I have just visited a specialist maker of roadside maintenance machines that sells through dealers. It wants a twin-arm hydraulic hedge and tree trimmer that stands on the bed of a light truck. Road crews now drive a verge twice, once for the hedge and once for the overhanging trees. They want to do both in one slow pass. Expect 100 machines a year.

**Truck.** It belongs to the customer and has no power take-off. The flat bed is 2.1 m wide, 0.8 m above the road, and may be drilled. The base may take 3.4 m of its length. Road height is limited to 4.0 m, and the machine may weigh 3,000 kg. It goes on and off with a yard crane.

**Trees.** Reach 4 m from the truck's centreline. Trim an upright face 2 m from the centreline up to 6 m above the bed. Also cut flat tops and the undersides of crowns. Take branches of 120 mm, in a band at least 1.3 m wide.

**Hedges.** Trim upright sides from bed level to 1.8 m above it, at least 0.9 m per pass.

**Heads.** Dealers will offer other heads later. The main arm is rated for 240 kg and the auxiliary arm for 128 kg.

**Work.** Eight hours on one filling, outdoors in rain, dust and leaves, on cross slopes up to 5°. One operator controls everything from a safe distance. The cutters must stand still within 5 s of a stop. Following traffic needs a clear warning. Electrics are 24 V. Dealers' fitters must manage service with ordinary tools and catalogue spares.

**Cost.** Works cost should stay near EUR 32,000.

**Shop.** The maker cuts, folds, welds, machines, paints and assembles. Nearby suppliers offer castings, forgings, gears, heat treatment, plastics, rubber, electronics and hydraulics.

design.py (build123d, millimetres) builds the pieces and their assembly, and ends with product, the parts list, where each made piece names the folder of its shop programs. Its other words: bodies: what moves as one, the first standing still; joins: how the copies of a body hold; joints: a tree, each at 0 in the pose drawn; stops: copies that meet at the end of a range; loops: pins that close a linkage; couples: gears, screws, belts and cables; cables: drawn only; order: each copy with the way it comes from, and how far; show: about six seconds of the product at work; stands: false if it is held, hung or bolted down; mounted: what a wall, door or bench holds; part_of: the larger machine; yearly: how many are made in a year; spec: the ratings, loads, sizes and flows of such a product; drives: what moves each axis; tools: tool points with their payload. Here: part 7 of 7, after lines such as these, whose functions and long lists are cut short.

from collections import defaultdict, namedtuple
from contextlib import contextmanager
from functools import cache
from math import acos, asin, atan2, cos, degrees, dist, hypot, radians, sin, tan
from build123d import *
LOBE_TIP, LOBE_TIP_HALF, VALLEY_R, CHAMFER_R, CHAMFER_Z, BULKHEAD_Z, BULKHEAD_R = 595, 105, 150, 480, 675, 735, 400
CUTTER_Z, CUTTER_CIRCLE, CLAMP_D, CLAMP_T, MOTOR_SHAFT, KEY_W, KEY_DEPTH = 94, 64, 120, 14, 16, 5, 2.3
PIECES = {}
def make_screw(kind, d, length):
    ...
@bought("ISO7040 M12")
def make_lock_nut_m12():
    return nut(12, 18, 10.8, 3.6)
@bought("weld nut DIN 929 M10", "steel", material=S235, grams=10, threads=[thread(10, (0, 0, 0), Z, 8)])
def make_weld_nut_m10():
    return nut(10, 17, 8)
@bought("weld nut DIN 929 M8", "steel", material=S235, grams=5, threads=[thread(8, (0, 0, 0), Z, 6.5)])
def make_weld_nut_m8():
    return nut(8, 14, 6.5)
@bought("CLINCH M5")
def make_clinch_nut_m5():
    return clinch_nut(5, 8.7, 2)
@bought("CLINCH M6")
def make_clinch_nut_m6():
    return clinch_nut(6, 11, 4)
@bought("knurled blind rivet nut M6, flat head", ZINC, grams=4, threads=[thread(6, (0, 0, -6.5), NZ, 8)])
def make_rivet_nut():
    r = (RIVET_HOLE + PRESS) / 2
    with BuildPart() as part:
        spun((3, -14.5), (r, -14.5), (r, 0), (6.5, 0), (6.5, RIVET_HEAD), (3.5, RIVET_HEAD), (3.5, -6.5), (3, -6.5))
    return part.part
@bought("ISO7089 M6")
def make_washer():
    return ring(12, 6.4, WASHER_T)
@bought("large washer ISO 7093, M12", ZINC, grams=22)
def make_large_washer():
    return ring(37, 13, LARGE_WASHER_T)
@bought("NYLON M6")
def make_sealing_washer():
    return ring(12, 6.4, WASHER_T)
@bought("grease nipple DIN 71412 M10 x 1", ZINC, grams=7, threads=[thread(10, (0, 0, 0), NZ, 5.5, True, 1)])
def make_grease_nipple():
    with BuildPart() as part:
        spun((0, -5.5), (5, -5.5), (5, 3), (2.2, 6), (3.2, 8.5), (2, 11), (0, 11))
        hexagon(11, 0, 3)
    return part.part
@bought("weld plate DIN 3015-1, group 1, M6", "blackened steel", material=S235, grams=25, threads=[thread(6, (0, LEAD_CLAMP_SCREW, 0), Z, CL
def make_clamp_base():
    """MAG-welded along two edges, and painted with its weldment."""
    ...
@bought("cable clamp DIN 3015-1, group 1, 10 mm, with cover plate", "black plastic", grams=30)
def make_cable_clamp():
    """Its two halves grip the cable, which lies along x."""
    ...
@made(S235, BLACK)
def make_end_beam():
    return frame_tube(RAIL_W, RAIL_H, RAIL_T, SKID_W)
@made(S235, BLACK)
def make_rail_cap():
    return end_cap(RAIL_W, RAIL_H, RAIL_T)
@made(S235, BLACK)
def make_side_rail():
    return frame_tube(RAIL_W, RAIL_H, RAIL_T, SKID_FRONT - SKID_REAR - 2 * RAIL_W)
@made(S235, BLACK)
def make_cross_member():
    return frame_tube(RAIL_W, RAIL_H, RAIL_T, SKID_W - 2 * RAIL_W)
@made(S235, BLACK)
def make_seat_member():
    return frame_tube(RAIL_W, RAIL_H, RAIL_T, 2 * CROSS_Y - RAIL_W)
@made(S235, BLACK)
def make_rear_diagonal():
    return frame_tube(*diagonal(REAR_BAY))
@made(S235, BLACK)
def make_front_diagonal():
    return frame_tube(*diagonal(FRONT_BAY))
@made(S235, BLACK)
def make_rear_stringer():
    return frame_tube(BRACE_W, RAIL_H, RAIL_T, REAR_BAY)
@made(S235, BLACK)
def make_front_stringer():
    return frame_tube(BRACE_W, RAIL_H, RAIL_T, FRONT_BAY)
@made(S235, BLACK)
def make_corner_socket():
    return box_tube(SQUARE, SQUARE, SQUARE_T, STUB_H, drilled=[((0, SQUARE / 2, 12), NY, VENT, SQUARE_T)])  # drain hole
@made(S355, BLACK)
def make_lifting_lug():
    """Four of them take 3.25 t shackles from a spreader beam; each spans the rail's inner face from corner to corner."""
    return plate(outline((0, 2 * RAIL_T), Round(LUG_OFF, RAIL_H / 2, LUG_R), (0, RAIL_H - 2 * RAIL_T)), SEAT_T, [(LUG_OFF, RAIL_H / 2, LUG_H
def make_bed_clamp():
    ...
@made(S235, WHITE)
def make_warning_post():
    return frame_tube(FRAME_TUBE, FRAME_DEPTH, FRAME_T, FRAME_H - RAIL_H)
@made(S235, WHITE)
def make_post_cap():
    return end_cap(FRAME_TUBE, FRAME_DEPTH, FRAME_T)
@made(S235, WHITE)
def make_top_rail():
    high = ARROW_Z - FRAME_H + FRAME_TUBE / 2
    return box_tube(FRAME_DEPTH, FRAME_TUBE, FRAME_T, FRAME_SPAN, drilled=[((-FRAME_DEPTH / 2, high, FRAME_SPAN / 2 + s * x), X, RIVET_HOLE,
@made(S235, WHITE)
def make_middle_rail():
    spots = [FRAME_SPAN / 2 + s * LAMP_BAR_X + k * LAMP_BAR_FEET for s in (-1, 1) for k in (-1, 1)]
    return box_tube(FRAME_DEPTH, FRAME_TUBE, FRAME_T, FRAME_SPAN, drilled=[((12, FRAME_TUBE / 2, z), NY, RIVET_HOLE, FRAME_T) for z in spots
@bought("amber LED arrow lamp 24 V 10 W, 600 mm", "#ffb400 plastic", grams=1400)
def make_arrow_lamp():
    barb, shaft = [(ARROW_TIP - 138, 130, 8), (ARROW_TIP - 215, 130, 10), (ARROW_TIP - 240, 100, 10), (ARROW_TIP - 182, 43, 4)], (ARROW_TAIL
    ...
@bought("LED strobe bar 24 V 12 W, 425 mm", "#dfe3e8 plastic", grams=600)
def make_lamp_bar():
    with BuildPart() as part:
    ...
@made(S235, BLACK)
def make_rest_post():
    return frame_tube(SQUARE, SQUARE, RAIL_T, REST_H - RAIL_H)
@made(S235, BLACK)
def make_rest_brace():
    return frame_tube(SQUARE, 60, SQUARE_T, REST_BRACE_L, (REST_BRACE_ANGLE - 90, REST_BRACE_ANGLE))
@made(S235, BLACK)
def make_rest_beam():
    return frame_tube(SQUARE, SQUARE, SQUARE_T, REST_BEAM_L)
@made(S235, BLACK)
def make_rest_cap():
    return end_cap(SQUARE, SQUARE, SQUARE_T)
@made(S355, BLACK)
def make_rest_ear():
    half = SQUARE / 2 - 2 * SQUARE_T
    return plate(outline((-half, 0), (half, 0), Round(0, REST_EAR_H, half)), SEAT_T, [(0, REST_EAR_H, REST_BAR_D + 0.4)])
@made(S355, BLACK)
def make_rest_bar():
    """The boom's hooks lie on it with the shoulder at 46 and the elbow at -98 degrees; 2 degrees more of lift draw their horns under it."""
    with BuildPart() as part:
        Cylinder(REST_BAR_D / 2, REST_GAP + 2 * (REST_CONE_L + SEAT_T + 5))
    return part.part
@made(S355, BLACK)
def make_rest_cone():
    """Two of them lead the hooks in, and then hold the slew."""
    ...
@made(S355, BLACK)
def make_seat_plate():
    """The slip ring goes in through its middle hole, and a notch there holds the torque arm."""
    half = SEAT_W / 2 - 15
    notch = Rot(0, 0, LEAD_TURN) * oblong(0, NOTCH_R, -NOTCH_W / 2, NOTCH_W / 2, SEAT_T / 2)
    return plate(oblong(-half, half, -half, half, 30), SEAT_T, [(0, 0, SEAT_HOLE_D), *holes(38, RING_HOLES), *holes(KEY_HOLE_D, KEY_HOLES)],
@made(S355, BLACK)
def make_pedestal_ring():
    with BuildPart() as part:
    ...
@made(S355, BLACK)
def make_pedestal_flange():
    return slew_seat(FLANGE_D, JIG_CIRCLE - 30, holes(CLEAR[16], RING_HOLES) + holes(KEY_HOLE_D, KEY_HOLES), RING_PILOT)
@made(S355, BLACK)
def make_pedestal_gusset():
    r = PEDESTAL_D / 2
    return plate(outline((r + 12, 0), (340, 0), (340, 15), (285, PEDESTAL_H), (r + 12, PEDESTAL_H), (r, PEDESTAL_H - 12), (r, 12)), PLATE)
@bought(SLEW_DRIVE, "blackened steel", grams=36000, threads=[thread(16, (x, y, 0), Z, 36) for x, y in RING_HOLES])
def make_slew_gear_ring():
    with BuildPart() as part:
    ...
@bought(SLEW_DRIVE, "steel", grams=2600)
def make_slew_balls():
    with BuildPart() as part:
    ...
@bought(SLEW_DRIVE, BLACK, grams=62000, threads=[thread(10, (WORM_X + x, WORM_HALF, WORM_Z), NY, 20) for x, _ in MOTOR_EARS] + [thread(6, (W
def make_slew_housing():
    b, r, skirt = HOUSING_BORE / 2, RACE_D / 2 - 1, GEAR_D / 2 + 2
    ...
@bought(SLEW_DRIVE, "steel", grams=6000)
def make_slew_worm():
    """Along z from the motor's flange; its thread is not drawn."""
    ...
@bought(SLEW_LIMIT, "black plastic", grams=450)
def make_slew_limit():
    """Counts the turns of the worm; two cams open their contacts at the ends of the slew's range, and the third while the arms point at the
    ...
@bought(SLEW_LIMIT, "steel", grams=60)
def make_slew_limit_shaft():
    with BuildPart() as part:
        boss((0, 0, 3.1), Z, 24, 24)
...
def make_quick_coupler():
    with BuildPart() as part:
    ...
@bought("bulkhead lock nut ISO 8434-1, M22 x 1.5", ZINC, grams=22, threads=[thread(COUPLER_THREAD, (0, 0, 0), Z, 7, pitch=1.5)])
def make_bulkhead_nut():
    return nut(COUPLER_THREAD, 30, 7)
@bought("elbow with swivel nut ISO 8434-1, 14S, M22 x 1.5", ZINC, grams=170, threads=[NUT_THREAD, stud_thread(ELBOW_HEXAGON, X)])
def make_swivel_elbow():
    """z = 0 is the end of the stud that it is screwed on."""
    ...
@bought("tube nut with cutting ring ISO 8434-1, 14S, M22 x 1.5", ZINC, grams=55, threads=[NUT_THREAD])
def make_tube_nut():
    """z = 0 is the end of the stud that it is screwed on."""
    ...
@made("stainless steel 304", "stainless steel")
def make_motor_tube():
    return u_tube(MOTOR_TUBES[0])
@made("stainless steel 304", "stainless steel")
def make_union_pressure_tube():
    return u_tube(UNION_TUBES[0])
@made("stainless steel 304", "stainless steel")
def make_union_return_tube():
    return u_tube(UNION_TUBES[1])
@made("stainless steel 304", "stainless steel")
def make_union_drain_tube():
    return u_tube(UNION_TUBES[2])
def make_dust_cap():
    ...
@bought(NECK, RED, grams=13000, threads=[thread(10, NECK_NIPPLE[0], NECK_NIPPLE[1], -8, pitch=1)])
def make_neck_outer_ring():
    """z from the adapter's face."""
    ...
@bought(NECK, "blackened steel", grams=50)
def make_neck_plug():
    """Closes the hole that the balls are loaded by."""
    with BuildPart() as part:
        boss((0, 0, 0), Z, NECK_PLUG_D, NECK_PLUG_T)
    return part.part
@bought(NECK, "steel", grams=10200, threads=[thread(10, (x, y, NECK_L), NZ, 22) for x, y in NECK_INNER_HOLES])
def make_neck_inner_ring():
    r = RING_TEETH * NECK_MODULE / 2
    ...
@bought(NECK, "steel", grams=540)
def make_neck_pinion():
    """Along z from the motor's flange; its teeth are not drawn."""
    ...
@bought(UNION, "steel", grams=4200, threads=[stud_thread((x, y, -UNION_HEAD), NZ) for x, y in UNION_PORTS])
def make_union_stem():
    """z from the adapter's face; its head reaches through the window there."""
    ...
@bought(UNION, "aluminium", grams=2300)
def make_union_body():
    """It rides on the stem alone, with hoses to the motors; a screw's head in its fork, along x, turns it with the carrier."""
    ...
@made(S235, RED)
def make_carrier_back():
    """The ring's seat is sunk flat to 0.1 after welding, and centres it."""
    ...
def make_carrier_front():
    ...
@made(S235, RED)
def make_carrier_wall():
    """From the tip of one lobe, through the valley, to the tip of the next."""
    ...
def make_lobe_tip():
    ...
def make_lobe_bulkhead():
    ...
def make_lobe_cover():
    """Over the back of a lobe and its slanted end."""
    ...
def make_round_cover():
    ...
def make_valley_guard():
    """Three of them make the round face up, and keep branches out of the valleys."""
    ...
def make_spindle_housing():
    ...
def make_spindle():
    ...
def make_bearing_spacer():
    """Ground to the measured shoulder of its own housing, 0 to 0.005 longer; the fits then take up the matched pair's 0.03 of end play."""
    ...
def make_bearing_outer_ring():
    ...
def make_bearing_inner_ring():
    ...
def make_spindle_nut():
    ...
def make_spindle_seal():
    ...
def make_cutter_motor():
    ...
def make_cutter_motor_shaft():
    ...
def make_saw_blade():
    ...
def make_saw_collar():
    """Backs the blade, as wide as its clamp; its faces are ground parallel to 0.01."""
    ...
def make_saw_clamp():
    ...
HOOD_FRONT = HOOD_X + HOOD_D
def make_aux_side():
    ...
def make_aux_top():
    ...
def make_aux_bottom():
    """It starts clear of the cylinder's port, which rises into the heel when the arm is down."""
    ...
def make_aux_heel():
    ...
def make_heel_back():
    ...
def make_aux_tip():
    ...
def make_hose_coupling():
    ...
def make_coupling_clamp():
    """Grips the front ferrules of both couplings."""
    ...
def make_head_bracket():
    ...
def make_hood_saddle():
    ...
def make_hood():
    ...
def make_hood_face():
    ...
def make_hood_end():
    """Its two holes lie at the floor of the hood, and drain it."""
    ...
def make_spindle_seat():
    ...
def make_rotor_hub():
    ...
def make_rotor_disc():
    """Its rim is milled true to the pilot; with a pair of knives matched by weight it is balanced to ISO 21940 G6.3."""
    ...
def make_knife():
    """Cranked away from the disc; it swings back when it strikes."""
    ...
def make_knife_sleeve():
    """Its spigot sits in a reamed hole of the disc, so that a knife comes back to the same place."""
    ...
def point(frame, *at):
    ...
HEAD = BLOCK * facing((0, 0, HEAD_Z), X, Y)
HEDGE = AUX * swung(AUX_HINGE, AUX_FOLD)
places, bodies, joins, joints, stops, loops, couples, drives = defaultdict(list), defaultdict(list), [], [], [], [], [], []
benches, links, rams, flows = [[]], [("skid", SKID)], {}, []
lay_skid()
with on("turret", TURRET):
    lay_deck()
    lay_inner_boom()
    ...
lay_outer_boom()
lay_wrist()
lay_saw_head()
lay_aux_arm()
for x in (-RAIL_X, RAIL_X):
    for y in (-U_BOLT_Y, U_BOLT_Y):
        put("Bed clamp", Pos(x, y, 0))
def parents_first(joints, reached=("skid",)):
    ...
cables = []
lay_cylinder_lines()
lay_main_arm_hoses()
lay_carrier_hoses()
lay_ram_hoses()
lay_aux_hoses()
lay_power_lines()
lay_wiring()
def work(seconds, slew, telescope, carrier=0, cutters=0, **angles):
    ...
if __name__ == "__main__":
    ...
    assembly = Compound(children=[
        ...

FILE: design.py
        *[at * make_lobe_bulkhead() for at in places["Lobe bulkhead"]],  # Lobe bulkhead
        *[at * make_lobe_tip() for at in places["Lobe tip"]],  # Lobe tip
        *[at * make_valley_guard() for at in places["Valley guard"]],  # Valley guard
        *[at * make_carrier_front() for at in places["Carrier front"]],  # Carrier front
        *[at * make_screw("Cap screw", 8, 16) for at in places["Cap screw M8x16"]],  # Cap screw M8x16
        *[at * make_screw("Button screw", 8, 12) for at in places["Button screw M8x12"]],  # Button screw M8x12
        *[at * make_round_cover() for at in places["Round cover"]],  # Round cover
        *[at * make_spindle_housing() for at in places["Spindle housing"]],  # Spindle housing
        *[at * make_bearing_outer_ring() for at in places["Bearing outer ring"]],  # Bearing outer ring
        *[at * make_bearing_inner_ring() for at in places["Bearing inner ring"]],  # Bearing inner ring
        *[at * make_bearing_spacer() for at in places["Bearing spacer"]],  # Bearing spacer
        *[at * make_spindle_seal() for at in places["Spindle seal"]],  # Spindle seal
        *[at * make_spindle() for at in places["Spindle"]],  # Spindle
        *[at * make_spindle_nut() for at in places["Spindle nut"]],  # Spindle nut
        *[at * make_cutter_motor() for at in places["Cutter motor"]],  # Cutter motor
        *[at * make_cutter_motor_shaft() for at in places["Cutter motor shaft"]],  # Cutter motor shaft
        *[at * make_saw_collar() for at in places["Saw collar"]],  # Saw collar
        *[at * make_saw_blade() for at in places["Saw blade"]],  # Saw blade
        *[at * make_saw_clamp() for at in places["Saw clamp"]],  # Saw clamp
        *[at * make_screw("Button screw", 8, 40) for at in places["Button screw M8x40"]],  # Button screw M8x40
        *[at * make_lobe_cover() for at in places["Lobe cover"]],  # Lobe cover
        *[at * make_head_pin() for at in places["Head pin"]],  # Head pin
        *[at * make_latch_spacer() for at in places["Latch spacer"]],  # Latch spacer
        *[at * make_latch_pin() for at in places["Latch pin"]],  # Latch pin
        *[at * make_dust_cap() for at in places["Dust cap"]],  # Dust cap
        *[at * make_aux_barrel() for at in places["Aux barrel"]],  # Aux barrel
        *[at * make_eye_76() for at in places["Eye 76"]],  # Eye 76
        *[at * make_aux_rod() for at in places["Aux rod"]],  # Aux rod
        *[at * make_aux_stop_tube() for at in places["Aux stop tube"]],  # Aux stop tube
        *[at * make_aux_side() for at in places["Aux side"]],  # Aux side
        *[at * make_aux_top() for at in places["Aux top"]],  # Aux top
        *[at * make_aux_bottom() for at in places["Aux bottom"]],  # Aux bottom
        *[at * make_aux_heel() for at in places["Aux heel"]],  # Aux heel
        *[at * make_heel_back() for at in places["Heel back"]],  # Heel back
        *[at * make_aux_tip() for at in places["Aux tip"]],  # Aux tip
        *[at * make_coupling_clamp() for at in places["Coupling clamp"]],  # Coupling clamp
        *[at * make_hose_coupling() for at in places["Hose coupling"]],  # Hose coupling
        *[at * make_screw("Bolt", 6, 40) for at in places["Bolt M6x40"]],  # Bolt M6x40
        *[at * make_aux_pin() for at in places["Aux pin"]],  # Aux pin
        *[at * make_fold_barrel() for at in places["Fold barrel"]],  # Fold barrel
        *[at * make_fold_rod() for at in places["Fold rod"]],  # Fold rod
        *[at * make_hood() for at in places["Hood"]],  # Hood
        *[at * make_spindle_seat() for at in places["Spindle seat"]],  # Spindle seat
        *[at * make_hood_face() for at in places["Hood face"]],  # Hood face
        *[at * make_hood_end() for at in places["Hood end"]],  # Hood end
        *[at * make_hood_saddle() for at in places["Hood saddle"]],  # Hood saddle

        *[at * make_head_bracket() for at in places["Head bracket"]],  # Head bracket
        *[at * make_hinge_bush() for at in places["Hinge bush"]],  # Hinge bush
        *[at * make_screw("Bolt", 10, 20) for at in places["Bolt M10x20"]],  # Bolt M10x20
        *[at * make_rotor_hub() for at in places["Rotor hub"]],  # Rotor hub
        *[at * make_rotor_disc() for at in places["Rotor disc"]],  # Rotor disc
        *[at * make_knife() for at in places["Knife"]],  # Knife
        *[at * make_knife_sleeve() for at in places["Knife sleeve"]],  # Knife sleeve
        *[at * make_screw("Bolt", 12, 50) for at in places["Bolt M12x50"]],  # Bolt M12x50
        *[at * make_screw("Cap screw", 8, 100) for at in places["Cap screw M8x100"]],  # Cap screw M8x100
        *[at * make_bed_clamp() for at in places["Bed clamp"]],  # Bed clamp
    ])

product = {
    "name": "Truck-bed twin-arm hydraulic hedge and tree trimmer",
    "yearly": 100,

    "pieces": PIECES,
    "bodies": dict(bodies),
    # Every screw in a tapped hole is set with medium threadlocker
    "joins": joins,
    "joints": parents_first(joints),
    "stops": stops,
    "loops": loops,
    "couples": couples,
    "drives": drives,
    # The arms are rated for heads of 240 and 128 kg; the payloads cover what that leaves beyond the fitted heads without their hoses and oil
    "tools": [{"on": "Carrier front-1", "at": point(HEAD, 0, 0, BULKHEAD_Z + CUTTER_Z), "payload_kg": 25}, {"on": "Hood-1", "at": point(HEDGE, HOOD_FRONT + 94, 0, 0), "payload_kg": 10}],
    # Oil, 18 MPa, at 2300 r/min: pump section 1 (28 L/min) to the valve bank, one section of it for each of the eight axes; sections 2 and 3 (32 L/min) to the
    #   cutter valves of the hedge head and of the saws, whose motors run in series at 2930 r/min at most, each with its own reliefs.
    #   When its solenoid drops, a cutter valve sends the pump to the tank and its spring closes the brake valve: the motors then pump against 18 MPa, fed by the
    #   make-up check, and the saws stop in 4 s and the rotors in 3 s
    #   All three returns (92 L/min) pass the cooler and then the filter; the motors' drains go straight to the filter's tank side
    # Port reliefs of the bank: slew and carrier 14 MPa both ways; on the full bore, wrist 13 MPa and telescope 9 MPa, so that they push no harder than they pull
    # 24 V starter rail: two batteries in series and the alternator (55 A), through the isolator (250 A) to the starter; minus is strapped to engine and deck
    # 24 V control rail: from the isolator's 30 A fuse, by gland 2, to the valve board and its load-dump diode; a 2 A fuse feeds receiver, relay coils and the 5 V converter (60 V)
    # 24 V valve rail, 12 A at 28 V with every axis moving, 15 A fuse: through two 30 A stop relays in series. Each coil is in series with its own contact of the stop button
    #   and of the receiver; the controller reads the rail behind each relay, and doesn't reset if one has stuck
    #   16 bank solenoids (0.85 A each, one of a pair at a time) by gland 4; unloader (0.85 A), fuel valve (0.6 A), start relay and 2 cutter solenoids (0.9 A) by gland 5;
    #   each on a high-side switch with its own 2 A fuse, and read back, and each cutter also on a low-side switch of its own, so that no single fault starts it
    # 24 V lamp rail, 2.2 A, 5 A fuse, ahead of the stop relays: left arrow, right arrow and strobe bars on three high-side switches, by gland 1;
    #   these three and their common return cross the slew on the four 10 A ways of the slip ring
    # Cooler fan (6.3 A) from the isolator's fuse through its own thermostat; oil level and temperature switch by gland 5; engine oil pressure and coolant switches
    #   and the three slew contacts by gland 3. While the cab's contact is open, the controller starts no cutter, and holds the slew until the cutters have been off for 5 s. The holding valves brake the cylinders, the brake valves the cutters, the worm the slew; there are no encoders
    "cables": cables,
    "order": benches[0],
    "stands": False,
    "part_of": "light flatbed truck",
    "mounted": ["Side rail-1", "Side rail-2", *[f"Bed clamp-{k}" for k in range(1, 5)]],
    "show": [
        work(1.5, slew=30, shoulder=-5, elbow=32, telescope=0, wrist=-40, aux=0),
        work(2, slew=30, shoulder=-5, elbow=32, telescope=650, wrist=-98, aux=-52, cutters=720),
        {**work(2.5, slew=45, shoulder=-28, elbow=32, telescope=900, wrist=-75, aux=-60, carrier=150, cutters=3600), "steady": True},
    ],
    "spec": {"grams": 2580000, "volts": 24, "flows": flows},
}
